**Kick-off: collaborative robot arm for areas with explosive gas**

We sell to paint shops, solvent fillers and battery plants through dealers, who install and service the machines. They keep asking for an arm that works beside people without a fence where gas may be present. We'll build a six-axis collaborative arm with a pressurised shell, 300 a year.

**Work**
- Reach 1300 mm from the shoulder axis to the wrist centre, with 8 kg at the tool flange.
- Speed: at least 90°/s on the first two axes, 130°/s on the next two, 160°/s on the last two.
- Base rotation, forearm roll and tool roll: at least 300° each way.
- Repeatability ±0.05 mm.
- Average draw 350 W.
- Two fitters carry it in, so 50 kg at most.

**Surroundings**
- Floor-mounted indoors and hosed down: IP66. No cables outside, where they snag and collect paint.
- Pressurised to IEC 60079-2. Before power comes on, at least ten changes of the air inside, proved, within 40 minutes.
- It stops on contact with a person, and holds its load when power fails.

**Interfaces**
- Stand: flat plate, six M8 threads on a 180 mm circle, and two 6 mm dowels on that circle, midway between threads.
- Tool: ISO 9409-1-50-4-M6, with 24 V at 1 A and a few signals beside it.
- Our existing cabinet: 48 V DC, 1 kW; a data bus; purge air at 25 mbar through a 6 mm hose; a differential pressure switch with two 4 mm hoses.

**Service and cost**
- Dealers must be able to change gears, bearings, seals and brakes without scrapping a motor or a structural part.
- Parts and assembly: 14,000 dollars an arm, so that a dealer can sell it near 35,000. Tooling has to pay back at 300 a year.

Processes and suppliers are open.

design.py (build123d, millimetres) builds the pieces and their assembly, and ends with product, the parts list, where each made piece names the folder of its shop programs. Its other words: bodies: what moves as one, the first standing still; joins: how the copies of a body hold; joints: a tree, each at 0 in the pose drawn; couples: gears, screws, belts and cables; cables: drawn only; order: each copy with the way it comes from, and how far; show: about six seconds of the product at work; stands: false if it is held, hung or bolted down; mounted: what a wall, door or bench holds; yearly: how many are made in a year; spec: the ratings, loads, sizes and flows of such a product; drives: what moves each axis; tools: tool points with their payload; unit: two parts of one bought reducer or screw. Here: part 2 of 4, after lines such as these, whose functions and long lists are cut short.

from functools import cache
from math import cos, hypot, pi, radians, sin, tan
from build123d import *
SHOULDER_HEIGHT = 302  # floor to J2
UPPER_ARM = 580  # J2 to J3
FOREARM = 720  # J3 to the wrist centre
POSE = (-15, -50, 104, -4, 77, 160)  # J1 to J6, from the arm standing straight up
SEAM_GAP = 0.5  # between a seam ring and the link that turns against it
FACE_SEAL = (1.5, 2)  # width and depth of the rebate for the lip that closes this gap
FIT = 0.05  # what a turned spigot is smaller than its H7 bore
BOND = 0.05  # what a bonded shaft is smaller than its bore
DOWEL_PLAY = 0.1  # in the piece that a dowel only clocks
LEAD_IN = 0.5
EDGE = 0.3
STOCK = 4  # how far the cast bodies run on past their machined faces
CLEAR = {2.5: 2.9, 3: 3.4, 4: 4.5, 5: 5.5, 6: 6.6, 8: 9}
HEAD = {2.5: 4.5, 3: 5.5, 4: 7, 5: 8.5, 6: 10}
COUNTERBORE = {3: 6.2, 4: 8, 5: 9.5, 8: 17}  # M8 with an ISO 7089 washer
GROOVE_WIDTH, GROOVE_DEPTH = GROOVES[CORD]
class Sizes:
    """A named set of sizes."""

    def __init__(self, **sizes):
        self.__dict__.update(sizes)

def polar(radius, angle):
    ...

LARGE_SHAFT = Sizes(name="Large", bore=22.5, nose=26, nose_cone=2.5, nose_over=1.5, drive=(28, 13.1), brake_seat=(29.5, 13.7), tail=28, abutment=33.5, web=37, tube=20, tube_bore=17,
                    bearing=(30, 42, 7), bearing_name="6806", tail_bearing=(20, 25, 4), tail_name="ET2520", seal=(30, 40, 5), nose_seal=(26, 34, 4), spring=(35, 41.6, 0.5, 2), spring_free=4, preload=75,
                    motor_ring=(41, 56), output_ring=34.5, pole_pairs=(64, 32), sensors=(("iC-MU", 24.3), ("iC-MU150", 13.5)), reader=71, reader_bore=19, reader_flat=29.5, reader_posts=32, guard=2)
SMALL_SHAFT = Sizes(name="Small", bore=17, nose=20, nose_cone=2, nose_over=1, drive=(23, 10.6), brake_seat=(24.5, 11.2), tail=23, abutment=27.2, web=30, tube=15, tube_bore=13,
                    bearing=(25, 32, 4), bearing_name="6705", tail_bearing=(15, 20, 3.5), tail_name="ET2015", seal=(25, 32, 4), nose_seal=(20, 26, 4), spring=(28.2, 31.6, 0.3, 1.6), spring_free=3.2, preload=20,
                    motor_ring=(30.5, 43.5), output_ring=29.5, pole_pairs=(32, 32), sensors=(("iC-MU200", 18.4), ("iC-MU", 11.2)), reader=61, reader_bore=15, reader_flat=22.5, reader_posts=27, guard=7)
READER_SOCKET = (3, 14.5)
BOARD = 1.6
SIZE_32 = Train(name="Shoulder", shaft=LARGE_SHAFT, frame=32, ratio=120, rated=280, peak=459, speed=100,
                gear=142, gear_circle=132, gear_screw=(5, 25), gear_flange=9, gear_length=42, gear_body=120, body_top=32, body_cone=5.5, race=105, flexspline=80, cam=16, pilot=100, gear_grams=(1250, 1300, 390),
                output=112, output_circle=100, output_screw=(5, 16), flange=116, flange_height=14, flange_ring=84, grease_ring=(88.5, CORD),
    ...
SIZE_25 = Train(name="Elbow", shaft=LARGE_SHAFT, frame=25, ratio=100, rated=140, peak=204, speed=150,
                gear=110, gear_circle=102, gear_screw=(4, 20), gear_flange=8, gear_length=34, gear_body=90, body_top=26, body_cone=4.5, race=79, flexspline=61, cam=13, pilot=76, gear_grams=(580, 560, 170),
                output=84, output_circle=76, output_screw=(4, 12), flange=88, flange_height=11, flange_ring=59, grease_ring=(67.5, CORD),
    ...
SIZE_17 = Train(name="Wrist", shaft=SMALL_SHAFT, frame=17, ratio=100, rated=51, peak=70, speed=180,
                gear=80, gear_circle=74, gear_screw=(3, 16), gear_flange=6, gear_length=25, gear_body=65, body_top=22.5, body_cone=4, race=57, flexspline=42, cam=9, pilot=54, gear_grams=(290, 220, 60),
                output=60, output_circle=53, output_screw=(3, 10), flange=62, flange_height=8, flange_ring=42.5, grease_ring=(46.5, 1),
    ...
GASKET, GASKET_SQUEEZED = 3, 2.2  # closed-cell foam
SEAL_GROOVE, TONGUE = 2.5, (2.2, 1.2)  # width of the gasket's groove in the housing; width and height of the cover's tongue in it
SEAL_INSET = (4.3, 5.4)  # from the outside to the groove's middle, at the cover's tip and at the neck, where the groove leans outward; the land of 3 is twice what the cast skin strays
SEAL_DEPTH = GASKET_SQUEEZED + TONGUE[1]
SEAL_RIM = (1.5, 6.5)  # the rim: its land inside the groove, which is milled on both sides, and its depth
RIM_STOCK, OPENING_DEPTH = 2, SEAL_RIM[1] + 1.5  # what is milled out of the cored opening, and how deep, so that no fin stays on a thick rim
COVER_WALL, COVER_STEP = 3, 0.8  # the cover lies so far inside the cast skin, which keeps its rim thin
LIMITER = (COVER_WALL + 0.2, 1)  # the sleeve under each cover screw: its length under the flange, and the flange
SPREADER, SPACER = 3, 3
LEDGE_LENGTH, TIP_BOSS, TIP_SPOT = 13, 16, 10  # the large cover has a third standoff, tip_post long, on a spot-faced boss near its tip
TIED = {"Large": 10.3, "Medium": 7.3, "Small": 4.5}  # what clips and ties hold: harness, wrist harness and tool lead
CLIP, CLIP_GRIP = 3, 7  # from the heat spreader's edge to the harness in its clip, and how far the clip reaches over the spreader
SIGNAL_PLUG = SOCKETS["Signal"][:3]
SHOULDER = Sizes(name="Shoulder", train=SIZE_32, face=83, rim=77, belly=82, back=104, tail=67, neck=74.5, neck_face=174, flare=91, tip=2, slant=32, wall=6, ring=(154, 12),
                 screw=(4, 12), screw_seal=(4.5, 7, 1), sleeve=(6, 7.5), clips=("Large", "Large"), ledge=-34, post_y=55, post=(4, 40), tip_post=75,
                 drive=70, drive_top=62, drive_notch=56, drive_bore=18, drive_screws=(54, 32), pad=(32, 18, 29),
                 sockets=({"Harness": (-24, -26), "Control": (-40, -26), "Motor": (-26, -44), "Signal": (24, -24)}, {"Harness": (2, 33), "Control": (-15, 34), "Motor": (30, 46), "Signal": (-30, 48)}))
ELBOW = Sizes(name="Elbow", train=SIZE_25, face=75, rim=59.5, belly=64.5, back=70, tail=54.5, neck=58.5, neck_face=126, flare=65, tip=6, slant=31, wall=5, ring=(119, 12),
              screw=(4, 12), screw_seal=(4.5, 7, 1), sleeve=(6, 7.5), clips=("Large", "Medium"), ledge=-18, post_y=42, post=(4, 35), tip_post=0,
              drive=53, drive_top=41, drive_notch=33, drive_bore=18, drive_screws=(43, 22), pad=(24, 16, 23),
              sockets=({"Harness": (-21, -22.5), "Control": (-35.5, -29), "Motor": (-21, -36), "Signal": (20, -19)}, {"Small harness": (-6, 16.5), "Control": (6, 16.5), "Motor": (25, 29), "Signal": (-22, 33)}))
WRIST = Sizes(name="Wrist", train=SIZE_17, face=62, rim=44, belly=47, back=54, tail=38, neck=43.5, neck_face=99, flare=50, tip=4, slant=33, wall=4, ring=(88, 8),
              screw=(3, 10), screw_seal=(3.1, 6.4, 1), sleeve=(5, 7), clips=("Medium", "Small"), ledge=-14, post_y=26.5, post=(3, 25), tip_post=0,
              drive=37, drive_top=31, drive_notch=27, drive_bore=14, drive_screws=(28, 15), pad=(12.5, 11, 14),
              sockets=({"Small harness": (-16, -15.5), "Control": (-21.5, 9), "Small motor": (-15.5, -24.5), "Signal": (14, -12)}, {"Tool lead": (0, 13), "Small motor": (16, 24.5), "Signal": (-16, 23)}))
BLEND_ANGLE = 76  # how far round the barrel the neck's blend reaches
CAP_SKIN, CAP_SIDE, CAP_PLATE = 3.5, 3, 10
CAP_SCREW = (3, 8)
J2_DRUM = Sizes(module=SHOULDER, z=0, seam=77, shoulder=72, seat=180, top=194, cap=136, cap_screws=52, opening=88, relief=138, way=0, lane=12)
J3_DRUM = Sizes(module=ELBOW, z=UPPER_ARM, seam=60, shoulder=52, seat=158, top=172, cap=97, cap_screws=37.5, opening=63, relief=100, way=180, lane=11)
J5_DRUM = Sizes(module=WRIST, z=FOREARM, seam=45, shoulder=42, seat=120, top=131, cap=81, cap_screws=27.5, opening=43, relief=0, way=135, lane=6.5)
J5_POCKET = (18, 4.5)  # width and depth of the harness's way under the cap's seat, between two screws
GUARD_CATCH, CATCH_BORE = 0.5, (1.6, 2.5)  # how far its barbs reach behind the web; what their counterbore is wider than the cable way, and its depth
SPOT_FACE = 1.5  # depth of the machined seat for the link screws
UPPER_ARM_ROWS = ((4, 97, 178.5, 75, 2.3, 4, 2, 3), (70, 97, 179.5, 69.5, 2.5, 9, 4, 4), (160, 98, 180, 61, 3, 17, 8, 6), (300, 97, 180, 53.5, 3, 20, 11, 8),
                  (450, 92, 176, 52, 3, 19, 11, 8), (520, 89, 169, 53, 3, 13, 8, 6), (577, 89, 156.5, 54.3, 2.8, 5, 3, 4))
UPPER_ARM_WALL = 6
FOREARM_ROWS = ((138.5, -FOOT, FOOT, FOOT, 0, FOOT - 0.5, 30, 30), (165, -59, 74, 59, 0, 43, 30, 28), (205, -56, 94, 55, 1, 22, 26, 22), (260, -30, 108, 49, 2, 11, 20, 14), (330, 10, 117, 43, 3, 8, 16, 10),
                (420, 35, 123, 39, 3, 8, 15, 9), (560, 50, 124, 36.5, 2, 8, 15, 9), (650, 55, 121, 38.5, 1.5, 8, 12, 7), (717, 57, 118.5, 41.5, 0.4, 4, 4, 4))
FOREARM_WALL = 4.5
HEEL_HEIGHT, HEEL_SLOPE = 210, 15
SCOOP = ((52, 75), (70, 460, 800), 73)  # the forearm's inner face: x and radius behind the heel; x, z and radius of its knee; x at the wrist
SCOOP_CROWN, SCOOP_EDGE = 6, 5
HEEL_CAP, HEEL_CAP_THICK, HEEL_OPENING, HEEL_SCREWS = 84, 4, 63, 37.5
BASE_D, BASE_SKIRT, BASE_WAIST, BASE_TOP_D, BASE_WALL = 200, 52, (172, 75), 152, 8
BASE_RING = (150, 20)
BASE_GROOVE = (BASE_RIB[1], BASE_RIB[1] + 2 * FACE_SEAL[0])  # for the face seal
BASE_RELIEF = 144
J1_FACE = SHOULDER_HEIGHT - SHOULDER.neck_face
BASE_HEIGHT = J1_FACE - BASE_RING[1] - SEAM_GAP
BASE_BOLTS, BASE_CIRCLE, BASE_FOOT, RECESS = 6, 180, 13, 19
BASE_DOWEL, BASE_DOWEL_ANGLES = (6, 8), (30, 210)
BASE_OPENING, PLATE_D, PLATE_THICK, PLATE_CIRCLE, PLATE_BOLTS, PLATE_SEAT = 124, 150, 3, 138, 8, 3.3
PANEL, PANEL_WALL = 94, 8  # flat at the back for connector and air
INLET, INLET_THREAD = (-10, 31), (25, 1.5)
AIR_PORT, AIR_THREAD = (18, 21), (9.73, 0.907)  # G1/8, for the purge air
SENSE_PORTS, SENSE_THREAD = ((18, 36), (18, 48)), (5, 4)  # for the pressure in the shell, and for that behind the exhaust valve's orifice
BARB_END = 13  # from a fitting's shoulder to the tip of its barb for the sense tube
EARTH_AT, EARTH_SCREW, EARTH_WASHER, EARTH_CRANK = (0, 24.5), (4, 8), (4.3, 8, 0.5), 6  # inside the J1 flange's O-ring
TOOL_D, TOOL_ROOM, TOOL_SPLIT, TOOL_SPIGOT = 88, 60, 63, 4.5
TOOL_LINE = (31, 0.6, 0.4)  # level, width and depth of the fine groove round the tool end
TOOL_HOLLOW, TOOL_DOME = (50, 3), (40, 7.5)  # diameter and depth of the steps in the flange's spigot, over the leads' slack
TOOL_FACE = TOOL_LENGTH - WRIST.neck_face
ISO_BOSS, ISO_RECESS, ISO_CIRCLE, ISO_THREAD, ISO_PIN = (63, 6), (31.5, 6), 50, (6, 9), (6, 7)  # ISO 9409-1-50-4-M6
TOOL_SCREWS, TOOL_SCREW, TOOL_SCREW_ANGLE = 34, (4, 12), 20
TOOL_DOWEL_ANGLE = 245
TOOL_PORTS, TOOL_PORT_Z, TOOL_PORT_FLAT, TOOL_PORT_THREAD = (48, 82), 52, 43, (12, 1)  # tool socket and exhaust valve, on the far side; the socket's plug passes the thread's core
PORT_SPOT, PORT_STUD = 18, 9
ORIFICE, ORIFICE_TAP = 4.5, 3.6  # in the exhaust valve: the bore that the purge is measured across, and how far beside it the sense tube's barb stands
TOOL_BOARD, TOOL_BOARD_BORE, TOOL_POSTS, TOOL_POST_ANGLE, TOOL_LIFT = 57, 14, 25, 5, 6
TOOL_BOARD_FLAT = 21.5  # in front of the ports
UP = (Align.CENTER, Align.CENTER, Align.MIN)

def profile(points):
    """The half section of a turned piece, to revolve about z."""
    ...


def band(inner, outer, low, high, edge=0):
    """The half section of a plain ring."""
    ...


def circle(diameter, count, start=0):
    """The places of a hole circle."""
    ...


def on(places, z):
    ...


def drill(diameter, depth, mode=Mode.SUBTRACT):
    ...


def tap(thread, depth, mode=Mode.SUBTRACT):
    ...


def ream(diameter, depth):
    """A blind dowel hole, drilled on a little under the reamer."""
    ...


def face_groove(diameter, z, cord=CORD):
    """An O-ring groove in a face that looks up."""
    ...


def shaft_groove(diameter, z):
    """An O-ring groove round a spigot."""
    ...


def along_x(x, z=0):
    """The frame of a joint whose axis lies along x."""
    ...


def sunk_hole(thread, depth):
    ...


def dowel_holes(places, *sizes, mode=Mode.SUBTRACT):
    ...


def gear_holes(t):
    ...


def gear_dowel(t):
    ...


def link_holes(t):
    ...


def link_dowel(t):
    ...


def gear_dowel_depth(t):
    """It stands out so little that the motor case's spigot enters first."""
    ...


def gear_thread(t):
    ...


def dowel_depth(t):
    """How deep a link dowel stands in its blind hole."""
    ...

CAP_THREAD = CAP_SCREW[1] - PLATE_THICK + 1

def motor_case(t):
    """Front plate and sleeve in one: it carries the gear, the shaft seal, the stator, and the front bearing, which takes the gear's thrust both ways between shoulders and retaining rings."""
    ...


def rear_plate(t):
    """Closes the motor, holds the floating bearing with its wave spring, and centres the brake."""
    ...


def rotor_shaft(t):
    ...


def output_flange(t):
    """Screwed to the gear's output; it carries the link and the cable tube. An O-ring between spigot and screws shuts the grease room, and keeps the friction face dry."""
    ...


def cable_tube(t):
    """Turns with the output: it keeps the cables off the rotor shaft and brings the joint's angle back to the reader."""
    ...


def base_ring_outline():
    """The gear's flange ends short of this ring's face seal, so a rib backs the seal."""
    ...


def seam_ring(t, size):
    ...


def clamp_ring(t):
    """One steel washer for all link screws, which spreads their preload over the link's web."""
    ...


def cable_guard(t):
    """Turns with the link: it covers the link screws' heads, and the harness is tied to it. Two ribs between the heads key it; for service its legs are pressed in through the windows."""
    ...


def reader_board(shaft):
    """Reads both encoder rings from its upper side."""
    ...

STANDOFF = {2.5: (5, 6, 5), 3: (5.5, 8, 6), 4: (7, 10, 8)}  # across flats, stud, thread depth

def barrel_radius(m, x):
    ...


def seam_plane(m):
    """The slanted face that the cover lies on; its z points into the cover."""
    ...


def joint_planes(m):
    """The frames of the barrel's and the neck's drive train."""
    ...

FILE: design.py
def neck_body(m, wall):
    """The neck, which leaves its round face straight and flares until it runs into the barrel at a tangent."""
    front, rear, count, ribs = m.face - 2 - wall, m.flare - wall, 32, []
    for k in range(count):
        turn = pi + 2 * pi * k / count
        x, round_barrel = (front + rear) / 2 * cos(turn) + (front - rear) / 2 * cos(turn) ** 2, radians(BLEND_ANGLE) * sin(turn)
        normal = Vector(barrel_radius(m, x - 0.5) - barrel_radius(m, x + 0.5), sin(round_barrel), cos(round_barrel))
        end = Vector(x, 0, 0) + Vector(0, normal.Y, normal.Z) * (barrel_radius(m, x) - wall - 0.15)
        start = Vector((m.neck - wall) * cos(turn), (m.neck - wall) * sin(turn), m.neck_face + STOCK)
        corner = start + Vector(0, 0, (end - start).dot(normal) / normal.Z)
        ribs.append((start, (start + corner) / 2, corner, end))

    def ring(points):
        return Wire([Edge.make_spline(points, periodic=True, parameters=list(range(count + 1)))])

    rings = [ring([a * (1 - u) ** 3 + b * (3 * u * (1 - u) ** 2) + c * (3 * u * u * (1 - u)) + d * u ** 3 for a, b, c, d in ribs]) for u in (0, 0.12, 0.24, 0.36, 0.48, 0.6, 0.7, 0.8, 0.88, 0.95, 1)]
    root = ring([Vector(rib[3].X / 2, rib[3].Y / 2, 0) for rib in ribs])
    return Solid(Shell([*Shell.make_loft(rings).faces(), *Shell.make_loft([rings[-1], root], ruled=True).faces(), Face(rings[0]), Face(root)]))


@cache
def module_body(m, wall=0):
    """Barrel and neck as one body; with a wall, the room inside them."""
    first, last = -m.back - 15, m.face + STOCK
    with BuildPart() as body:
        with BuildSketch(Plane.XZ):
            with BuildLine():
                side = Spline([(x, wall - barrel_radius(m, x)) for x in (first + (last - first) * k / 10 for k in range(11))])
                Polyline(side @ 1, (last, 0), (first, 0), side @ 0)
            make_face()
        revolve(axis=Axis.X)
        add(neck_body(m, wall))
    return body.part


def ledge_width(m):
    return 3.5 * m.post[0]


@cache
def module_room(m):
    """The cored room: it leaves a thick rim at each mouth and at the cover's seam, and two ledges for the drive."""
    t = m.train
    with BuildPart() as room:
        add(module_body(m, m.wall))
        for plane in joint_planes(m):
            with Locations(plane.offset(-t.mouth_depth)):
                Cylinder(m.belly - m.wall + 1, t.mouth_depth + 2 * STOCK, align=UP, mode=Mode.SUBTRACT)
        with BuildSketch(Plane.YZ.offset(m.ledge - 2)):
            with Locations((m.post_y + 20, 0), (-m.post_y - 20, 0)):
                SlotCenterToCenter(40, ledge_width(m))
        extrude(amount=LEDGE_LENGTH + 2, mode=Mode.SUBTRACT)
        with BuildSketch(seam_plane(m).offset(-SEAL_RIM[1])):
            Rectangle(6 * m.belly, 6 * m.belly)
            add(Face(smooth(opening_line(m, RIM_STOCK))), mode=Mode.SUBTRACT)
        extrude(amount=2 * m.back, mode=Mode.SUBTRACT)
        if m.tip_post:
            with BuildSketch(Plane.YZ.offset(tip_seat(m) - 2)), Locations((0, -m.post_y - 20)):
                SlotCenterToCenter(40, ledge_width(m), rotation=90)
            extrude(amount=TIP_BOSS + 2, mode=Mode.SUBTRACT)
    return room.part


def ledge_reach(m):
    """How far out both ledges are levelled for the heat spreader; the cutter just passes the rim."""
    return m.drive - 1.5


def housing(m):
    t = m.train
    with BuildPart() as shell:
        add(module_body(m))
        split(bisect_by=seam_plane(m), keep=Keep.BOTTOM)
        add(module_room(m), mode=Mode.SUBTRACT)
        for plane in joint_planes(m):
            split(bisect_by=plane, keep=Keep.BOTTOM)
            revolve(plane * profile([(0, 0), (t.mouth + 2 * LEAD_IN, 0), (t.mouth, -LEAD_IN), (t.mouth, -t.mouth_depth - 1), (0, -t.mouth_depth - 1)]), Axis(plane.origin, plane.z_dir), mode=Mode.SUBTRACT)
            with Locations(plane):
                with on(gear_holes(t), 0):
                    tap(t.gear_screw[0], gear_thread(t))
                with on(gear_dowel(t), 0):
                    ream(t.dowel[0], gear_dowel_depth(t))
        with Locations(drive_plane(m)):
            Box(2 * ledge_reach(m), ledge_width(m) + 2, 3, align=UP, mode=Mode.SUBTRACT)
            with on(post_places(m), 0):
                tap(m.post[0], post_thread(m))
            if m.tip_post:
                with on(tip_places(m), m.ledge - tip_seat(m)):
                    Cylinder(TIP_SPOT / 2, 3, align=UP, mode=Mode.SUBTRACT)
                    tap(m.post[0], post_thread(m) + SPREADER)
        extrude(seam_plane(m) * seal_band(m, SEAL_GROOVE), amount=SEAL_DEPTH, dir=-seam_plane(m).z_dir, mode=Mode.SUBTRACT)
        extrude(seam_plane(m) * Face(arcs(opening_line(m))), amount=OPENING_DEPTH, dir=-seam_plane(m).z_dir, mode=Mode.SUBTRACT)
    return shell.part


def drive_plane(m, lift=0):
    """The frame of the ledges, with z toward the cover."""
    return Plane((m.ledge - lift, 0, 0), x_dir=(0, -1, 0), z_dir=(-1, 0, 0))


def post_places(m):
    return [(m.post_y, 0), (-m.post_y, 0)]


def tip_places(m):
    return [(0, -m.post_y)] if m.tip_post else []


def tip_seat(m):
    """x of the boss that the third standoff stands on."""
    return cover_seat(m) + LIMITER[0] + m.tip_post


def post_thread(m):
    return STANDOFF[m.post[0]][1] - SPREADER + 2


def cover_seat(m):
    """x of the floor that a cover screw's sleeve holds."""
    return m.ledge - SPREADER - m.post[1] - LIMITER[0]


def cover_body(m, wall=0):
    """The cover's whole barrel; it carries on the housing's line and tapers to its back."""
    start = m.tip + 6
    with BuildPart() as body:
        with BuildSketch(Plane.XZ) as outline:
            with BuildLine():
                side = ThreePointArc(*[(x, barrel_radius(m, x) - COVER_STEP - wall) for x in (start, -m.back / 2)], (wall - m.back, m.tail - COVER_STEP - 0.7 * wall))
                Polyline(side @ 1, (wall - m.back, 0), (start, 0), side @ 0)
            make_face()
            fillet(outline.vertices().group_by(Axis.X)[0].sort_by(Axis.Y)[-1], m.belly / 10 - wall)
        revolve(axis=Axis.X)
    return body.part


def cover_wells(m, wall=0):
    """The screw wells, of which the two at the sides run out as notches in the cover's back edge; with a wall, the bosses round them."""
    floor, width = drive_plane(m, m.ledge - cover_seat(m) - (COVER_WALL if wall else 0)), m.sleeve[1] + 0.8 + 2 * wall
    notch = m.belly - m.post_y
    with BuildPart() as wells:
        with BuildSketch(floor):
            with PolarLocations(m.post_y + notch / 2, 2):
                SlotCenterToCenter(notch, width)
            if m.tip_post:
                with Locations(*tip_places(m)):
                    Circle(width / 2)
        extrude(amount=m.back + cover_seat(m) + COVER_WALL, taper=-1)
        if not wall:
            with Locations(floor), on(post_places(m) + tip_places(m), 0):
                drill(m.sleeve[0] + 2 * BOND, COVER_WALL, Mode.ADD)
    return wells.part


def cover_room(m):
    """The cover's inside; the wall grows toward the rim, to carry the tongue."""
    rim = [seam_plane(m).from_local_coords(at) for at in seal_line(m, -TONGUE[0] / 2 - 0.1)]
    ends = [[Vector(at.X - run, at.Y * taper, at.Z * taper) for at in rim] for run, taper in ((run, 1 - run * tan(radians(1)) / m.belly) for run in (-5, m.back + 10))]
    return (cover_body(m, COVER_WALL) & Solid.make_loft([smooth(points) for points in ends], ruled=True)) - cover_wells(m, 0.6 * COVER_WALL)


def tongue(m):
    """Locates the cover in the housing's groove and presses the gasket; each flank stands square to the seam or leans to leave the mould."""
    (width, height), plane = TONGUE, seam_plane(m)
    pull = plane.to_local_coords(plane.origin + Vector(height / cos(radians(m.slant)), 0, 0))
    walls = []
    for side in (1, -1):
        root = seal_line(m, side * width / 2)
        tip = [at - out * (side * (0.1 + max(0, -side * out.dot(pull)))) + Vector(0, 0, -height) for at, out in zip(root, seal_normals(m))]
        walls.append(Solid.make_loft([smooth(root), smooth(tip)], ruled=True))
    return plane * (walls[0] - walls[1])


def cover(m):
    """Its rim lies on the housing, so the groove's depth sets the gasket's squeeze."""
    with BuildPart() as shell:
        add(cover_body(m))
        add(cover_room(m), mode=Mode.SUBTRACT)
        split(bisect_by=seam_plane(m))
        add(tongue(m))
        add(cover_wells(m), mode=Mode.SUBTRACT)
    return shell.part


def seam_outline(m, inset, more=0, count=24):
    """Points round the slanted seam, in its own plane, so far inside the barrel, and by `more` further at the neck."""
    points = []
    for k in range(count):
        y, z = polar(1, 360 * k / count)
        x = m.tip
        for _ in range(20):
            radius = barrel_radius(m, x) - inset - more * ((1 + z) / 2) ** 2
            x = m.tip - (radius * z + m.belly) * tan(radians(m.slant))
        spot = seam_plane(m).to_local_coords(Vector(x, radius * y, radius * z))
        points.append((spot.X, spot.Y))
    return points


@cache
def seal_middle(m):
    return [Vector(at) for at in seam_outline(m, SEAL_INSET[0], SEAL_INSET[1] - SEAL_INSET[0], 48)]


def seal_normals(m):
    line = seal_middle(m)
    return [Vector(0, 0, 1).cross(after - before).normalized() for before, after in zip(line[-1:] + line[:-1], line[1:] + line[:1])]


def seal_line(m, offset=0):
    """Points round the gasket's groove, in the seam's plane, so far outside its middle."""
    return [at + out * offset for at, out in zip(seal_middle(m), seal_normals(m))]


def opening_line(m, inset=0):
    """Points round the opening inside the groove, or so far inside it."""
    return seal_line(m, -SEAL_GROOVE / 2 - SEAL_RIM[0] - inset)


def smooth(points):
    return Wire([Edge.make_spline(points, periodic=True, parameters=list(range(len(points) + 1)))])


def arcs(points):
    return Wire([Edge.make_three_point_arc(points[k - 2], points[k - 1], points[k]) for k in range(0, len(points), 2)])


def seal_band(m, width):
    """A band along the groove, between two chains of arcs."""
    return Face(arcs(seal_line(m, width / 2)), [arcs(seal_line(m, -width / 2))])


def gasket(m):
    """Lies on the floor of its groove."""
    with BuildPart() as sheet:
        extrude(seal_band(m, SEAL_GROOVE - 0.1), amount=GASKET, dir=(0, 0, 1))
    return sheet.part


def drive_holes(m):
    return [(u * m.drive_screws[0], v * m.drive_screws[1]) for u in (1, -1) for v in (1, -1)]


def drive_outline(m, notched):
    """The outline that drive board and heat spreader share, with ways for the cables of both joints."""
    window = m.train.lead_radius - m.train.lead_hole / 2 - 2
    with BuildSketch() as outline:
        Circle(m.drive)
        with Locations((0, m.drive_top)):
            Rectangle(2 * m.drive, m.drive, align=(Align.CENTER, Align.MIN), mode=Mode.SUBTRACT)
        with Locations((0, m.drive_notch)):
            RectangleRounded(m.drive_bore, m.drive, 3, align=(Align.CENTER, Align.MIN), mode=Mode.SUBTRACT)
        with Locations((READER_SOCKET[1] / 2 - 1, -window)):
            RectangleRounded(READER_SOCKET[1] + 11, m.drive, 3, align=(Align.CENTER, Align.MAX), mode=Mode.SUBTRACT)
        if notched:
            Circle(m.drive_bore / 2, mode=Mode.SUBTRACT)
            with Locations((m.post_y + 15, 0), (-m.post_y - 15, 0)):
                SlotCenterToCenter(30, STANDOFF[m.post[0]][0] + 4.5, mode=Mode.SUBTRACT)
        else:
            Rectangle(2 * ledge_reach(m) - 1, 3 * m.drive, mode=Mode.INTERSECT)
    return outline.sketch


def clip_edge(m):
    """From the barrel's axis to the edge that its harness is clipped to."""
    return CLIP + TIED[m.clips[0]] / 2


def harness_hole(m):
    """Passes the barrel's harness with its plug, and the clip on its way to the edge."""
    with BuildSketch() as hole, Locations((0, clip_edge(m))):
        RectangleRounded(m.drive_bore, 2 * clip_edge(m) + CLIP_GRIP - 1, 3, align=(Align.CENTER, Align.MAX))
    return hole.sketch


def heat_spreader(m):
    """Carries the drive board and leads its heat into the housing."""
    with BuildPart() as plate:
        extrude(drive_outline(m, False), amount=SPREADER)
        extrude(harness_hole(m), amount=SPREADER, mode=Mode.SUBTRACT)
        with on(post_places(m), SPREADER):
            drill(CLEAR[m.post[0]], SPREADER)
        with on(drive_holes(m), SPREADER):
            drill(2.5, SPREADER)
    return plate.part


def drive_board(m):
    """Two-axis servo drive."""
    with BuildPart() as board:
        extrude(drive_outline(m, True), amount=BOARD)
        with on(drive_holes(m), BOARD):
            drill(2.7, BOARD)
    return board.part


def gap_pad(m):
    with BuildPart() as pad:
        Box(m.pad[0], m.pad[1], SPACER, align=UP)
    return pad.part


# ================================================================ links
def section(z, inner, outer, half, taper, corner, face_crown, flank_crown):
    """A crowned, four-sided outline of eight arcs; with corners as large as its half width it is a circle."""
    depth, first, last = (outer - inner) / 2, radians(face_crown), radians(90 - flank_crown)
    p, q = tan(radians(face_crown / 2)), tan(radians(flank_crown / 2))
    cx = (depth - corner - p * (half - corner)) / (1 - p * q)
    cy = half - corner - q * cx
    quarter = [(depth, 0), *((cx + corner * cos(a), cy + corner * sin(a)) for a in (first, (first + last) / 2, last))]
    side = [*quarter, (0, half), *((-x, y) for x, y in quarter[:0:-1])]
    points = [Vector(inner + depth + x, y - taper * x / depth * y / half, z) for x, y in side + [(-x, -y) for x, y in side]]
    return Wire([Edge.make_three_point_arc(*(points[k + i] for i in (-1, 0, 1))) for k in range(0, 16, 2)])


def row_at(rows, z):
    """The section's sizes at z, on curves that pass through the rows without overshooting them."""
    rates = [[(v - u) / (b[0] - a[0]) for u, v in zip(a, b)] for a, b in zip(rows, rows[1:])]
    slopes = [rates[0], *([2 * p * q / (p + q) if p * q > 0 else 0 for p, q in zip(a, b)] for a, b in zip(rates, rates[1:])), rates[-1]]
    k = sum(z > row[0] for row in rows[1:-1])
    step = rows[k + 1][0] - rows[k][0]
    u = (z - rows[k][0]) / step
    return [(1 + 2 * u) * (1 - u) ** 2 * a + u * (1 - u) ** 2 * step * p + u * u * (3 - 2 * u) * b + u * u * (u - 1) * step * q for a, b, p, q in zip(rows[k], rows[k + 1], slopes[k], slopes[k + 1])]


def beam(rows, low, high, count, wall=0):
    sections = []
    for k in range(count):
        z, inner, outer, half, taper, corner, *crowns = row_at(rows, low + (high - low) * k / (count - 1))
        lean = hypot(1, row_at(rows, z + 1)[2] - outer)
        sections.append(section(z, inner + wall, outer - wall * lean, half - wall, taper, max(corner - wall, 4) if wall else corner, *crowns))
    return Solid.make_loft(sections)


def drum_plane(d):
    return along_x(d.module.face, d.z)


def seam_level(m):
    return m.ring[1] + SEAM_GAP


def collar(d):
    """Diameter of the collar that centres a cap."""
    return d.cap - 2 * CAP_SIDE - 0.2


def drum_body(d):
    """A link's round end with the collar for its cap, with stock on both ends."""
    seam, turn = d.module.face + seam_level(d.module), -1 if d.z else 1
    with BuildPart() as body:
        with BuildSketch(Plane.XZ):
            with BuildLine():
                side = ThreePointArc(*[(x, d.z - turn * r) for x, r in ((seam, d.seam), ((seam + d.seat) / 2, (d.seam + d.shoulder) / 2 + 0.8), (d.seat, d.shoulder))])
                top = d.top - CAP_SKIN + STOCK
                Polyline(side @ 1, *[(x, d.z - turn * r) for x, r in ((d.seat + STOCK, d.shoulder - 1), (d.seat + STOCK, collar(d) / 2 + 1.5), (top, collar(d) / 2 + 1.5), (top, 0), (seam - STOCK, 0), (seam - STOCK, d.seam))], side @ 0)
            make_face()
        revolve(axis=Axis((0, 0, d.z), (1, 0, 0)))
    return body.part


def seat_outline(t, seam, relief=0):
    """The bore of a link over its joint: skirt, seal seat, land, and the pilot for the output flange."""
    seal_end = t.seal_at + t.seal[2]
    mouth = t.link_face - t.link_pilot if relief else seal_end + 4
    skirt = [(t.gear + 1, seam), (t.gear + 1, t.seal_at), (t.seal[1], t.seal_at, LEAD_IN)] if seam < t.seal_at - 1 else [(t.seal[1] + 2 * LEAD_IN, seam), (t.seal[1], seam + LEAD_IN)]
    return [(0, seam), *skirt, (t.seal[1], seal_end), (t.gear_body + 3, seal_end), (t.gear_body + 3, mouth), (t.flange, mouth, LEAD_IN), (t.flange, t.link_face), (0, t.link_face)]


def relief_outline(t, diameter):
    """The cored ring that takes the weight out of a link's wall behind the seal."""
    low, high = t.seal_at + t.seal[2] + 4, t.link_face - t.link_pilot
    return [(0, low), (diameter, low, 3), (diameter, high, 3), (0, high)]


def seat_face(t):
    """Diameter of the spot face under the link screws."""
    return t.link_circle + HEAD[t.link_screw[0]] + 2


def link_seat(t, seam, relief, guarded=True):
    """All that is cut from a link where it is screwed to a joint."""
    with BuildPart() as seat:
        revolve(profile(seat_outline(t, seam, relief)), Axis.Z)
        if relief:
            revolve(profile(relief_outline(t, relief)), Axis.Z)
        with Locations((0, 0, t.web_top + SPOT_FACE + 1)):
            drill(t.web_bore, t.web + SPOT_FACE + 2, Mode.ADD)
            drill(seat_face(t), SPOT_FACE + 1, Mode.ADD)
        if guarded:
            with Locations((0, 0, t.link_face + CATCH_BORE[1])):
                drill(t.web_bore + CATCH_BORE[0], CATCH_BORE[1], Mode.ADD)
        with on(link_holes(t), t.web_top):
            drill(CLEAR[t.link_screw[0]], t.web, Mode.ADD)
        dowel_holes(link_dowel(t), t.link_dowel[0], t.link_face, t.web_top, mode=Mode.ADD)
    return seat.part


def cap_ring(opening):
    """Diameter of the O-ring round an opening."""
    return opening + 5


def cap_holes(radius):
    return circle(2 * radius, 4)


def cap_seat(opening, screws, depth):
    """Opening, O-ring groove and threads under a cap; z = 0 is the face that the cap lies on."""
    with BuildPart() as seat:
        drill(opening, depth, Mode.ADD)
        revolve(face_groove(cap_ring(opening), 0), Axis.Z)
        with on(cap_holes(screws), 0):
            tap(CAP_SCREW[0], CAP_THREAD, Mode.ADD)
    return seat.part


def drum_room(d, wall):
    """The room between a drum's web and its cap, and the wall that the beam's room must leave round the gear and under the cap."""
    floor, ceiling, wide = d.module.face + d.module.train.web_top + SPOT_FACE, d.top - CAP_SKIN - CAP_PLATE, 2 * (d.shoulder - wall)
    narrow, low, axis = collar(d) - 2 * wall, d.seat - wall - 1, Axis((0, 0, d.z), (1, 0, 0))
    plane = along_x(0, d.z)
    room = Solid.revolve(plane * profile([(0, floor), (wide, floor, 2), (wide, low - 3), (narrow, min(low + 1, ceiling - 1)), (narrow, ceiling), (0, ceiling)]), 360, axis)
    keep = [Solid.revolve(plane * band(0, 2 * d.seam - 1, 0, floor + 0.5), 360, axis), Solid.revolve(plane * band(0, seat_reach(d) + 2 * wall + 1, low + 0.5, d.top), 360, axis)]
    return room, keep


def drum_cuts(d):
    """All that is machined from one drum."""
    t, seam, land = d.module.train, seam_level(d.module), d.top - CAP_SKIN
    plane, axis = along_x(0, d.z), Axis((0, 0, d.z), (1, 0, 0))
    inner = band(0, 2 * d.seam + 3, d.module.face + seam - STOCK - 1, d.module.face + seam)
    outer = profile([(0, land), (collar(d), land, LEAD_IN), (collar(d), d.seat), (seat_reach(d), d.seat), (seat_reach(d), d.top + STOCK), (0, d.top + STOCK)])
    return [Solid.revolve(plane * inner, 360, axis), Solid.revolve(plane * outer, 360, axis), drum_plane(d) * link_seat(t, seam, d.relief), along_x(land, d.z) * cap_seat(d.opening, d.cap_screws, CAP_PLATE + 1)]


def seat_reach(d):
    """Diameter of the milled seat that a cap's rim stands in."""
    return 2 * d.shoulder + 1


def upper_arm_beam():
    return beam(UPPER_ARM_ROWS, UPPER_ARM_ROWS[0][0], UPPER_ARM_ROWS[-1][0], 26)


@cache
def upper_arm_room():
    rooms, keeps = zip(*(drum_room(d, UPPER_ARM_WALL) for d in (J2_DRUM, J3_DRUM)))
    with BuildPart() as room:
        add(beam(UPPER_ARM_ROWS, J2_DRUM.seam / 2, UPPER_ARM - J3_DRUM.seam / 2, 22, UPPER_ARM_WALL))
        add([*keeps[0], *keeps[1]], mode=Mode.SUBTRACT)
        add(list(rooms))
    return room.part


def make_upper_arm():
    with BuildPart() as arm:
        add(upper_arm_beam())
        add([drum_body(J2_DRUM), drum_body(J3_DRUM)])
        add(upper_arm_room(), mode=Mode.SUBTRACT)
        for cut in drum_cuts(J2_DRUM) + drum_cuts(J3_DRUM):
            add(cut, mode=Mode.SUBTRACT)
    return arm.part


def scoop(wall=0):
    """The crowned hollow that shapes the forearm's heel and its inner face."""
    (heel_x, heel_radius), (knee_x, knee_z, knee_radius), top_x = SCOOP
    slope, outlines = tan(radians(HEEL_SLOPE)), []
    for y in (-70, 0, 70):
        crown = SCOOP_CROWN if y else 0
        out, heel = wall + crown, HEEL_HEIGHT - wall - crown / 2
        corners = [(heel_x + out, heel + (heel_x + out) * slope), (knee_x + out, knee_z)]
        with BuildSketch(Plane.XZ.offset(y)) as outline:
            Polygon((-90, heel - 90 * slope), *corners, (top_x + out, FOREARM + 40), (-90, FOREARM + 40), align=None)
            for corner, radius in zip(corners, (heel_radius + out, knee_radius)):
                fillet(outline.vertices().sort_by_distance(corner)[0], radius)
        outlines.append(outline.sketch.face().outer_wire())
    return Solid.make_loft(outlines)


HEEL_SHIFT = -CAP_PLATE / 2 * tan(radians(HEEL_SLOPE))  # centres the slanted opening on the joint's axis
HEEL_PLANE = Plane(Location((HEEL_SHIFT, 0, HEEL_HEIGHT - HEEL_CAP_THICK - 1), (0, -HEEL_SLOPE, 0)))  # the floor of the heel cap's recess
FOOT_PLANE = Plane.XY.offset(ELBOW.neck_face)


@cache
def forearm_beam():
    low, high = FOREARM_ROWS[0][0], FOREARM_ROWS[-1][0]
    blank, hollow = beam(FOREARM_ROWS, low, high, 40), scoop()
    skin = Shell(blank.faces())
    with BuildPart() as body:
        add(blank)
        add(hollow, mode=Mode.SUBTRACT)
        fillet([e for e in body.edges() if (e @ 0.5).Z < high - 1 and hollow.distance_to(e @ 0.5) < 1e-3 and skin.distance_to(e @ 0.5) < 1e-3], SCOOP_EDGE)
    return body.part

@cache
def forearm_room():
    floor = ELBOW.neck_face + SIZE_25.web_top + SPOT_FACE
    wrist_room, keep = drum_room(J5_DRUM, FOREARM_WALL)
    with BuildPart() as room:
        add(beam(FOREARM_ROWS, floor, FOREARM - J5_DRUM.seam / 2, 32, FOREARM_WALL))
        add(scoop(FOREARM_WALL), mode=Mode.SUBTRACT)
        with Locations(HEEL_PLANE.offset(-CAP_PLATE)):
            Cylinder(HEEL_CAP / 2 + FOREARM_WALL + 1, 40, align=UP, mode=Mode.SUBTRACT)
        split(bisect_by=Plane.YZ.offset(-HEEL_OPENING / 2 - 2))
        add(keep, mode=Mode.SUBTRACT)
        add(wrist_room)
        reach = collar(J5_DRUM) / 2 - FOREARM_WALL - 0.5
        with BuildSketch(along_x(J5_DRUM.top - CAP_SKIN - CAP_PLATE, FOREARM)), PolarLocations(reach / 2, 1, J5_DRUM.way):
            SlotOverall(reach, J5_POCKET[0])
        extrude(amount=J5_POCKET[1], taper=2)
    return room.part


def make_forearm():
    with BuildPart() as arm:
        add(forearm_beam())
        add(drum_body(J5_DRUM))
        add(forearm_room(), mode=Mode.SUBTRACT)
        for cut in drum_cuts(J5_DRUM):
            add(cut, mode=Mode.SUBTRACT)
        add(FOOT_PLANE * link_seat(SIZE_25, seam_level(ELBOW), J3_DRUM.relief), mode=Mode.SUBTRACT)
        with Locations(HEEL_PLANE):
            Cylinder(HEEL_CAP / 2 + 0.15, 30, align=UP, mode=Mode.SUBTRACT)
        add(HEEL_PLANE * cap_seat(HEEL_OPENING, HEEL_SCREWS, CAP_PLATE + 1), mode=Mode.SUBTRACT)
    return arm.part


def cap_outline(d):
    """z = 0 is the cap's inner face, which lies on the collar."""
    rim, bore = d.seat - d.top + CAP_SKIN + 0.2, d.cap - 2 * CAP_SIDE
    return [(0, CAP_SKIN), (d.cap, CAP_SKIN, 2), (d.cap, rim, EDGE), (bore, rim, LEAD_IN), (bore, 0), (0, 0)]


HEEL_CAP_OUTLINE = [(0, HEEL_CAP_THICK), (HEEL_CAP, HEEL_CAP_THICK, LEAD_IN), (HEEL_CAP, 0, LEAD_IN), (0, 0)]


def cap(outline, screws):
    top = outline[0][1]
    with BuildPart() as lid:
        revolve(profile(outline), Axis.Z)
        with on(cap_holes(screws), top):
            sunk_hole(CAP_SCREW[0], top)
    return lid.part


# ================================================================ base
BASE_PLANE = Plane((0, 0, J1_FACE), x_dir=(1, 0, 0), z_dir=(0, 0, -1))
BASE_WEB = J1_FACE - SIZE_32.web_top - SPOT_FACE  # the web's cast underside
BASE_HOLES = circle(BASE_CIRCLE, BASE_BOLTS)
BASE_DOWELS = [polar(BASE_CIRCLE / 2, angle) for angle in BASE_DOWEL_ANGLES]
PLATE_HOLES = circle(PLATE_CIRCLE, PLATE_BOLTS, 180 / PLATE_BOLTS)
PANEL_PLANE = Plane((0, PANEL, 0), x_dir=(1, 0, 0), z_dir=(0, 1, 0))


def panel_place(x, z):
    return PANEL_PLANE.location * Pos(x, -z)


@cache
def base_body():
    """The base as cast, with stock above and below and a degree of draft."""
    draft, top = tan(radians(1.1)), BASE_HEIGHT + STOCK / 2
    with BuildPart() as body:
        with BuildSketch(Plane.XZ) as outline:
            with BuildLine():
                flare = Spline((BASE_D / 2 - BASE_SKIRT * draft, BASE_SKIRT), (BASE_WAIST[0] / 2, BASE_WAIST[1]), (BASE_TOP_D / 2, top), tangents=((-0.6, 0.8), (-0.08, 1)))
                Polyline(flare @ 1, (0, top), (0, -STOCK / 2), (BASE_D / 2 + STOCK / 2 * draft, -STOCK / 2), flare @ 0)
            make_face()
            fillet(outline.vertices().sort_by_distance(flare @ 0)[0], 6)
        revolve(axis=Axis.Z)
        with BuildSketch(Plane.XY.offset(BASE_FOOT + 1)):
            with PolarLocations(BASE_CIRCLE / 2 + 10, BASE_BOLTS):
                SlotCenterToCenter(20, RECESS - 1)
        extrude(amount=BASE_HEIGHT, taper=-1.1, mode=Mode.SUBTRACT)
    return body.part


@cache
def base_room():
    """The cored room under the web, with a rib behind each bolt recess."""
    wide = BASE_D - 2 * BASE_WALL
    with BuildPart() as room:
        revolve(profile([(0, BASE_FOOT), (wide, BASE_FOOT, 3), (wide - 2, BASE_SKIRT - 4), (wide - 12, BASE_WEB), (0, BASE_WEB)]), Axis.Z)
        with BuildSketch():
            with PolarLocations(BASE_CIRCLE / 2 + 10, BASE_BOLTS):
                SlotCenterToCenter(20, RECESS + 2 * BASE_WALL - 2)
            with Locations((0, PANEL - PANEL_WALL)):
                Rectangle(BASE_D, 20, align=(Align.CENTER, Align.MIN))
        extrude(amount=BASE_HEIGHT, mode=Mode.SUBTRACT)
    return room.part


def make_base():
    with BuildPart() as base:
        add(base_body())
        split(bisect_by=Plane.XY)
        split(bisect_by=Plane.XY.offset(BASE_HEIGHT), keep=Keep.BOTTOM)
        split(bisect_by=PANEL_PLANE, keep=Keep.BOTTOM)
        add(base_room(), mode=Mode.SUBTRACT)
        add(BASE_PLANE * link_seat(SIZE_32, J1_FACE - BASE_HEIGHT, BASE_RELIEF, guarded=False), mode=Mode.SUBTRACT)
        revolve(profile([(0, 0), (PLATE_D + 1, 0), (PLATE_D + 1, PLATE_SEAT), (BASE_OPENING, PLATE_SEAT), (BASE_OPENING, BASE_FOOT + 1), (0, BASE_FOOT + 1)]), Axis.Z, mode=Mode.SUBTRACT)
        with on(BASE_HOLES, BASE_FOOT + 2):
            drill(CLEAR[8], BASE_FOOT + 2)
            drill(COUNTERBORE[8], 2)
        with Locations(*[Location((x, y, 0), (180, 0, 0)) for x, y in BASE_DOWELS]):
            ream(*BASE_DOWEL)
        revolve(face_groove(cap_ring(BASE_OPENING), PLATE_SEAT + GROOVE_DEPTH), Axis.Z, mode=Mode.SUBTRACT)
        with Locations(*[Location((x, y, PLATE_SEAT), (180, 0, 0)) for x, y in PLATE_HOLES]):
            tap(CAP_SCREW[0], CAP_THREAD)
        with Locations(Location((*EARTH_AT, BASE_WEB + SPOT_FACE), (180, 0, 0))):
            drill(EARTH_SCREW[0], SIZE_32.web + 1)
        with Locations(panel_place(*INLET)):
            drill(INLET_THREAD[0], PANEL_WALL + 1)
        with Locations(panel_place(*AIR_PORT)):
            drill(AIR_THREAD[0], PANEL_WALL + 1)
        with Locations(*[panel_place(*port) for port in SENSE_PORTS]):
            drill(SENSE_THREAD[0], PANEL_WALL + 1)
    return base.part


def make_base_plate():
    """z = 0 lies on the base's seat and O-ring."""
    with BuildPart() as plate:
        Cylinder(PLATE_D / 2, PLATE_THICK, align=UP)
        with on(PLATE_HOLES, PLATE_THICK):
            sunk_hole(CAP_SCREW[0], PLATE_THICK)
    return plate.part


def make_inlet():
    """Hybrid panel connector for supply, earth, bus and control wires."""
    with BuildPart() as body:
        revolve(profile([(0, -14), (INLET_THREAD[0] - 5, -14), (INLET_THREAD[0] - 5, -PANEL_WALL), (INLET_THREAD[0], -PANEL_WALL), (INLET_THREAD[0], 0), (26, 0), (26, 24, 1), (22, 24), (22, 12), (0, 12)]), Axis.Z)
        with BuildSketch():
            RegularPolygon(29 / 2, 6, major_radius=False, rotation=30)
        extrude(amount=5)
        with on(circle(7, 3), 12):
            Cylinder(1.3, 9, align=UP)
        with on(circle(16, 6), 12):
            Cylinder(0.6, 9, align=UP)
        with Locations((0, 11, 12)):
            Box(2, 2.4, 11, align=UP)
    return body.part


def make_air_fitting():
    with BuildPart() as body:
        revolve(profile([(4.5, -6), (AIR_THREAD[0], -6, 0.5), (AIR_THREAD[0], 0), (11.8, 0), (11.8, 16.5, 0.6), (8, 16.5), (8, 17.6), (10, 17.6), (10, 19), (6.2, 19), (6.2, 2), (4.5, 2)]), Axis.Z)
        with BuildSketch():
            RegularPolygon(13 / 2, 6, major_radius=False)
            Circle(4, mode=Mode.SUBTRACT)
        extrude(amount=5)
    return body.part


def barb(root):
    """The half section of a barb for the sense tube, which points to -z."""
    return profile([(0.8, root), (1.4, root), (1.4, 1.5 - BARB_END), (1.8, 1.5 - BARB_END), (1.2, -BARB_END), (0.8, -BARB_END)])


def make_sense_fitting():
    thread, stud = SENSE_THREAD
    with BuildPart() as body:
        revolve(profile([(0.8, -PANEL_WALL), (3, -PANEL_WALL), (3, -stud), (thread, -stud, 0.5), (thread, 0), (7.8, 0), (7.8, 14, 0.5), (5.6, 14), (5.6, 15), (7.4, 15), (7.4, 16), (4.1, 16), (4.1, 2), (0.8, 2)]), Axis.Z)
        revolve(barb(-PANEL_WALL), Axis.Z)
        with BuildSketch():
            RegularPolygon(8 / 2, 6, major_radius=False)
            Circle(3, mode=Mode.SUBTRACT)
        extrude(amount=4)
    return body.part


def make_earth_lug():
    """Its barrel is cranked up over the clamp ring."""
    with BuildPart() as lug:
        revolve(band(4.3, 9, 0, 1), Axis.Z)
        with Locations((0, -4.4, 0.5)):
            Box(4, 2.6, 1)
        with Locations((0, -5.2, 0)):
            Box(4, 1.2, EARTH_CRANK + 1, align=UP)
        with Locations((0, -7, EARTH_CRANK)):
            Cylinder(2.4, 7, rotation=(90, 0, 0), align=UP)
        with Locations((0, -6.5, EARTH_CRANK)):
            Box(4, 2, 2)
    return lug.part


# ================================================================ tool end
TOOL_HOLES = circle(2 * TOOL_SCREWS, 4, TOOL_SCREW_ANGLE)
TOOL_DOWEL = [polar(TOOL_SCREWS, TOOL_DOWEL_ANGLE)]
TOOL_DOWEL_HOLE = SIZE_17.link_dowel[1] - dowel_depth(SIZE_17) + 0.5  # its depth in the flange
TOOL_POST_HOLES = circle(2 * TOOL_POSTS, 3, TOOL_POST_ANGLE)
TOOL_SEAT = TOOL_FACE - ISO_BOSS[1] - TOOL_SCREW[0] - 0.4  # floor of the flange's counterbores
TOOL_THREAD = TOOL_SCREW[1] - (TOOL_SEAT - TOOL_SPLIT) + 1.2
TOOL_FLOOR = SIZE_17.web_top + 4
TOOL_STEP, TOOL_CEILING = (TOOL_SPLIT - TOOL_SPIGOT + depth for _, depth in (TOOL_HOLLOW, TOOL_DOME))
TOOL_DECK = TOOL_FLOOR + TOOL_LIFT + BOARD  # the tool board's upper side
TOOL_POST_THREAD = 6.5
TOOL_PORT_PLANES = [Plane((*polar(TOOL_PORT_FLAT, angle), TOOL_PORT_Z), x_dir=(0, 0, 1), z_dir=(*polar(1, angle), 0)) for angle in TOOL_PORTS]
TOOL_END_OUTLINE = [(TOOL_D, TOOL_SPLIT, EDGE), (TOOL_D, seam_level(WRIST), EDGE), *seat_outline(SIZE_17, seam_level(WRIST))[1:-1], (SIZE_17.web_bore, SIZE_17.link_face),
                    (SIZE_17.web_bore, SIZE_17.web_top, LEAD_IN), (seat_face(SIZE_17), SIZE_17.web_top), (seat_face(SIZE_17), TOOL_FLOOR), (TOOL_ROOM, TOOL_FLOOR), (TOOL_ROOM, TOOL_SPLIT, LEAD_IN)]
TOOL_FLANGE_OUTLINE = [(0, TOOL_FACE - ISO_RECESS[1]), (ISO_RECESS[0], TOOL_FACE - ISO_RECESS[1]), (ISO_RECESS[0], TOOL_FACE, LEAD_IN), (ISO_BOSS[0], TOOL_FACE, LEAD_IN), (ISO_BOSS[0], TOOL_FACE - ISO_BOSS[1]),
                       (TOOL_D, TOOL_FACE - ISO_BOSS[1], 1.5), (TOOL_D, TOOL_SPLIT, EDGE), (TOOL_ROOM - FIT, TOOL_SPLIT), (TOOL_ROOM - FIT, TOOL_SPLIT - TOOL_SPIGOT, LEAD_IN),
                       (TOOL_HOLLOW[0], TOOL_SPLIT - TOOL_SPIGOT, EDGE), (TOOL_HOLLOW[0], TOOL_STEP), (TOOL_DOME[0], TOOL_STEP, LEAD_IN), (TOOL_DOME[0], TOOL_CEILING), (0, TOOL_CEILING)]
TOOL_GROOVE = TOOL_SPLIT - 2


def make_tool_end():
    t = SIZE_17
    with BuildPart() as body:
        revolve(profile(TOOL_END_OUTLINE), Axis.Z)
        with on(link_holes(t), t.web_top):
            drill(CLEAR[t.link_screw[0]], t.web)
        dowel_holes(link_dowel(t), t.link_dowel[0], t.link_face, t.web_top)
        line, width, depth = TOOL_LINE
        revolve(band(TOOL_D - 2 * depth, TOOL_D + 1, line - width / 2, line + width / 2), Axis.Z, mode=Mode.SUBTRACT)
        with on(TOOL_POST_HOLES, TOOL_FLOOR):
            tap(2.5, TOOL_POST_THREAD)
        with on(TOOL_HOLES, TOOL_SPLIT):
            tap(TOOL_SCREW[0], TOOL_THREAD)
        with on(TOOL_DOWEL, TOOL_SPLIT):
            ream(t.link_dowel[0], dowel_depth(t))
        with Locations(*TOOL_PORT_PLANES):
            Cylinder(PORT_SPOT / 2, 2, align=UP, mode=Mode.SUBTRACT)
            drill(TOOL_PORT_THREAD[0], TOOL_PORT_FLAT - TOOL_ROOM / 2 + 1)
    return body.part


def make_tool_flange():
    with BuildPart() as flange:
        revolve(profile(TOOL_FLANGE_OUTLINE), Axis.Z)
        revolve(shaft_groove(TOOL_ROOM, TOOL_GROOVE), Axis.Z, mode=Mode.SUBTRACT)
        with on(circle(ISO_CIRCLE, 4, 45), TOOL_FACE):
            tap(*ISO_THREAD)
        with Locations((ISO_CIRCLE / 2, 0, TOOL_FACE)):
            ream(*ISO_PIN)
        with Locations(Location((*TOOL_DOWEL[0], TOOL_SPLIT), (180, 0, 0))):
            ream(SIZE_17.link_dowel[0] + DOWEL_PLAY, TOOL_DOWEL_HOLE)
        dowel_holes(TOOL_DOWEL, SIZE_17.link_dowel[0], TOOL_SPLIT, TOOL_SPLIT + 1)
        with on(TOOL_HOLES, TOOL_FACE):
            drill(CLEAR[TOOL_SCREW[0]], TOOL_FACE - TOOL_SPLIT)
            drill(COUNTERBORE[TOOL_SCREW[0]], TOOL_FACE - TOOL_SEAT)
    return flange.part


def make_tool_board():
    """Pressure sensor, tool supply and tool interface."""
    with BuildPart() as board:
        revolve(band(TOOL_BOARD_BORE, TOOL_BOARD, 0, BOARD), Axis.Z)
        split(bisect_by=Plane.YZ.rotated((0, 0, sum(TOOL_PORTS) / 2)).offset(TOOL_BOARD_FLAT), keep=Keep.BOTTOM)
        with on(TOOL_POST_HOLES, BOARD):
            drill(2.7, BOARD)
    return board.part


def port_fitting(outside):
    """A stud under a hexagon, with the outline of what stands on it and of its inside."""
    thread = TOOL_PORT_THREAD[0]
    with BuildPart() as body:
        revolve(profile([(thread, -PORT_STUD, 0.5), (thread, 0), (thread + 1, 0), (thread + 1, 3), *outside]), Axis.Z)
        with BuildSketch():
            RegularPolygon(14 / 2, 6, major_radius=False)
            Circle(thread / 2, mode=Mode.SUBTRACT)
        extrude(amount=3)
    return body.part


def make_tool_socket():
    return port_fitting([(9.5, 3), (9.5, 11, 0.5), (6, 11), (6, 4), (0, 4), (0, -PORT_STUD)])


def make_exhaust_valve():
    """The purge air passes an orifice, and then the poppet and flame arrester, which are left out, simplified; the barb taps the room between them."""
    with BuildPart() as valve:
        add(port_fitting([(13, 4, 0.5), (6, 4), (6, 0), (9, 0), (9, 1 - PORT_STUD), (ORIFICE, 1 - PORT_STUD), (ORIFICE, -PORT_STUD)]))
        with Locations((ORIFICE_TAP, 0, 1 - PORT_STUD)):
            drill(0.8, 1)
        with Locations((ORIFICE_TAP, 0)):
            add(Solid.revolve(barb(-PORT_STUD), 360, Axis.Z))
    return valve.part


# ================================================================ the made pieces of each size
def make_shoulder_housing():
    return housing(SHOULDER)


def make_shoulder_cover():
    return cover(SHOULDER)


def make_shoulder_gasket():
    return gasket(SHOULDER)


def make_shoulder_heat_spreader():
    return heat_spreader(SHOULDER)


def make_shoulder_drive_board():
    return drive_board(SHOULDER)


def make_shoulder_motor_case():
    return motor_case(SIZE_32)


def make_shoulder_rear_plate():
    return rear_plate(SIZE_32)


def make_shoulder_rotor_shaft():
    return rotor_shaft(SIZE_32)


def make_shoulder_output_flange():
    return output_flange(SIZE_32)


def make_shoulder_cable_tube():
    return cable_tube(SIZE_32)


def make_shoulder_clamp_ring():
    return clamp_ring(SIZE_32)


def make_shoulder_cable_guard():
    return cable_guard(SIZE_32)


def make_shoulder_seam_ring():
    return seam_ring(SIZE_32, SHOULDER.ring)


def make_shoulder_cap():
    return cap(cap_outline(J2_DRUM), J2_DRUM.cap_screws)


def make_elbow_housing():
    return housing(ELBOW)


def make_elbow_cover():
    return cover(ELBOW)


def make_elbow_gasket():
    return gasket(ELBOW)


def make_elbow_heat_spreader():
    return heat_spreader(ELBOW)


def make_elbow_drive_board():
    return drive_board(ELBOW)


def make_elbow_motor_case():
    return motor_case(SIZE_25)


def make_elbow_rear_plate():
    return rear_plate(SIZE_25)


def make_elbow_rotor_shaft():
    return rotor_shaft(SIZE_25)


def make_elbow_output_flange():
    return output_flange(SIZE_25)


def make_elbow_cable_tube():
    return cable_tube(SIZE_25)


def make_elbow_clamp_ring():
    return clamp_ring(SIZE_25)


def make_elbow_cable_guard():
    return cable_guard(SIZE_25)


def make_elbow_seam_ring():
    return seam_ring(SIZE_25, ELBOW.ring)


def make_elbow_cap():
    return cap(cap_outline(J3_DRUM), J3_DRUM.cap_screws)


def make_wrist_housing():
    return housing(WRIST)


def make_wrist_cover():
    return cover(WRIST)


def make_wrist_gasket():
    return gasket(WRIST)


def make_wrist_heat_spreader():
    return heat_spreader(WRIST)


def make_wrist_drive_board():
    return drive_board(WRIST)


def make_wrist_motor_case():
    return motor_case(SIZE_17)


def make_wrist_rear_plate():
    return rear_plate(SIZE_17)


def make_wrist_rotor_shaft():
    return rotor_shaft(SIZE_17)


def make_wrist_output_flange():
    return output_flange(SIZE_17)


def make_wrist_cable_tube():
    return cable_tube(SIZE_17)


def make_wrist_clamp_ring():
    return clamp_ring(SIZE_17)


def make_wrist_cable_guard():
    return cable_guard(SIZE_17)


def make_wrist_seam_ring():
    return seam_ring(SIZE_17, WRIST.ring)


def make_wrist_cap():
    return cap(cap_outline(J5_DRUM), J5_DRUM.cap_screws)


def make_large_reader_board():
    return reader_board(LARGE_SHAFT)


def make_small_reader_board():
    return reader_board(SMALL_SHAFT)


def make_base_seam_ring():
    with BuildPart() as ring:
        revolve(profile(base_ring_outline()), Axis.Z)
        revolve(band(*BASE_GROOVE, BASE_RING[1] - FACE_SEAL[1], BASE_RING[1]), Axis.Z, mode=Mode.SUBTRACT)
    return ring.part


def make_heel_cap():
    return cap(HEEL_CAP_OUTLINE, HEEL_SCREWS)


# ================================================================ where everything stands
FLIP = Rot(180, 0, 0)
BASE_AT = Rot(0, 0, -POSE[0])
SHOULDER_AT = Pos(0, 0, SHOULDER_HEIGHT) * FLIP
UPPER_ARM_AT = Pos(0, 0, SHOULDER_HEIGHT) * Rot(POSE[1], 0, 0)
ELBOW_AT = UPPER_ARM_AT * Pos(0, 0, UPPER_ARM) * Rot(POSE[2], 0, 0)
FOREARM_AT = ELBOW_AT * Rot(0, 0, POSE[3])
WRIST_AT = FOREARM_AT * Pos(0, 0, FOREARM) * Rot(POSE[4], 0, 0)
TOOL_AT = WRIST_AT * Pos(0, 0, WRIST.neck_face) * Rot(0, 0, POSE[5])
MODULE_AT = {SHOULDER: SHOULDER_AT, ELBOW: ELBOW_AT, WRIST: WRIST_AT}


def joint(number, m, neck, link, out):
    """A joint: its drive train stands at `at` in module m, and its output at `out` on the link."""
    return Sizes(name=f"J{number}", number=number, module=m, train=m.train, neck=neck, housing=m.name.lower(), link=link, rotor=f"J{number} rotor",
                 at=MODULE_AT[m] * joint_planes(m)[neck].location, out=out)


J1 = joint(1, SHOULDER, True, "base", BASE_AT * BASE_PLANE.location)
J2 = joint(2, SHOULDER, False, "upper arm", UPPER_ARM_AT * drum_plane(J2_DRUM).location)
J3 = joint(3, ELBOW, False, "upper arm", UPPER_ARM_AT * drum_plane(J3_DRUM).location)
J4 = joint(4, ELBOW, True, "forearm", FOREARM_AT * FOOT_PLANE.location)
J5 = joint(5, WRIST, False, "forearm", FOREARM_AT * drum_plane(J5_DRUM).location)
J6 = joint(6, WRIST, True, "tool", TOOL_AT)
JOINTS = (J1, J2, J3, J4, J5, J6)

PLACES, BODIES, JOINS = {}, {"base": []}, []


def place(piece, body, frame, *spots):
    """Notes copies of a piece on a body, and gives their names."""
    names = []
    for spot in spots or (Location(),):
        PLACES.setdefault(piece, []).append(frame * spot)
        names.append(f"{piece}-{len(PLACES[piece])}")
    BODIES.setdefault(body, []).extend(names)
    return names


def spots(places, z, turn=Location()):
    return [Pos(x, y, z) * turn for x, y in places]


def level(z):
    return Pos(0, 0, z)


def join(these, those, how):
    JOINS.extend([name, those[0], how] for name in these)


def point(frame, *at):
    return (frame * Pos(*at)).position


def way(frame, *along):
    return list(point(frame, *along) - frame.position)


def put(names, frame=None, travel=0):
    """A step of the assembly: against the frame's z, or along it if the travel is negative."""
    return {"put": names, "from": way(frame, 0, 0, 1 if travel > 0 else -1), "travel": abs(travel)} if frame else {"put": names}


def group(name, steps, frame, travel):
    return [{"group": name, "steps": steps}, put(["@" + name], frame, travel)]


def stretch_on(names):
    return {"put": names, "in_place": "opened"}


def wind_in(names):
    """A spiral retaining ring is wound into its groove."""
    return {"put": names, "in_place": "wound"}


def connector(kind, body, frame, board):
    pair = place(f"{kind} socket", body, frame), place(f"{kind} plug", body, frame)
    join(pair[0], board, "solder")
    return pair[0] + pair[1]


def reader_socket(t):
    return Plane((*READER_SOCKET, t.reader - BOARD - SIGNAL_PLUG[1] / 2), x_dir=(0, 1, 0), z_dir=(-1, 0, 0)).location
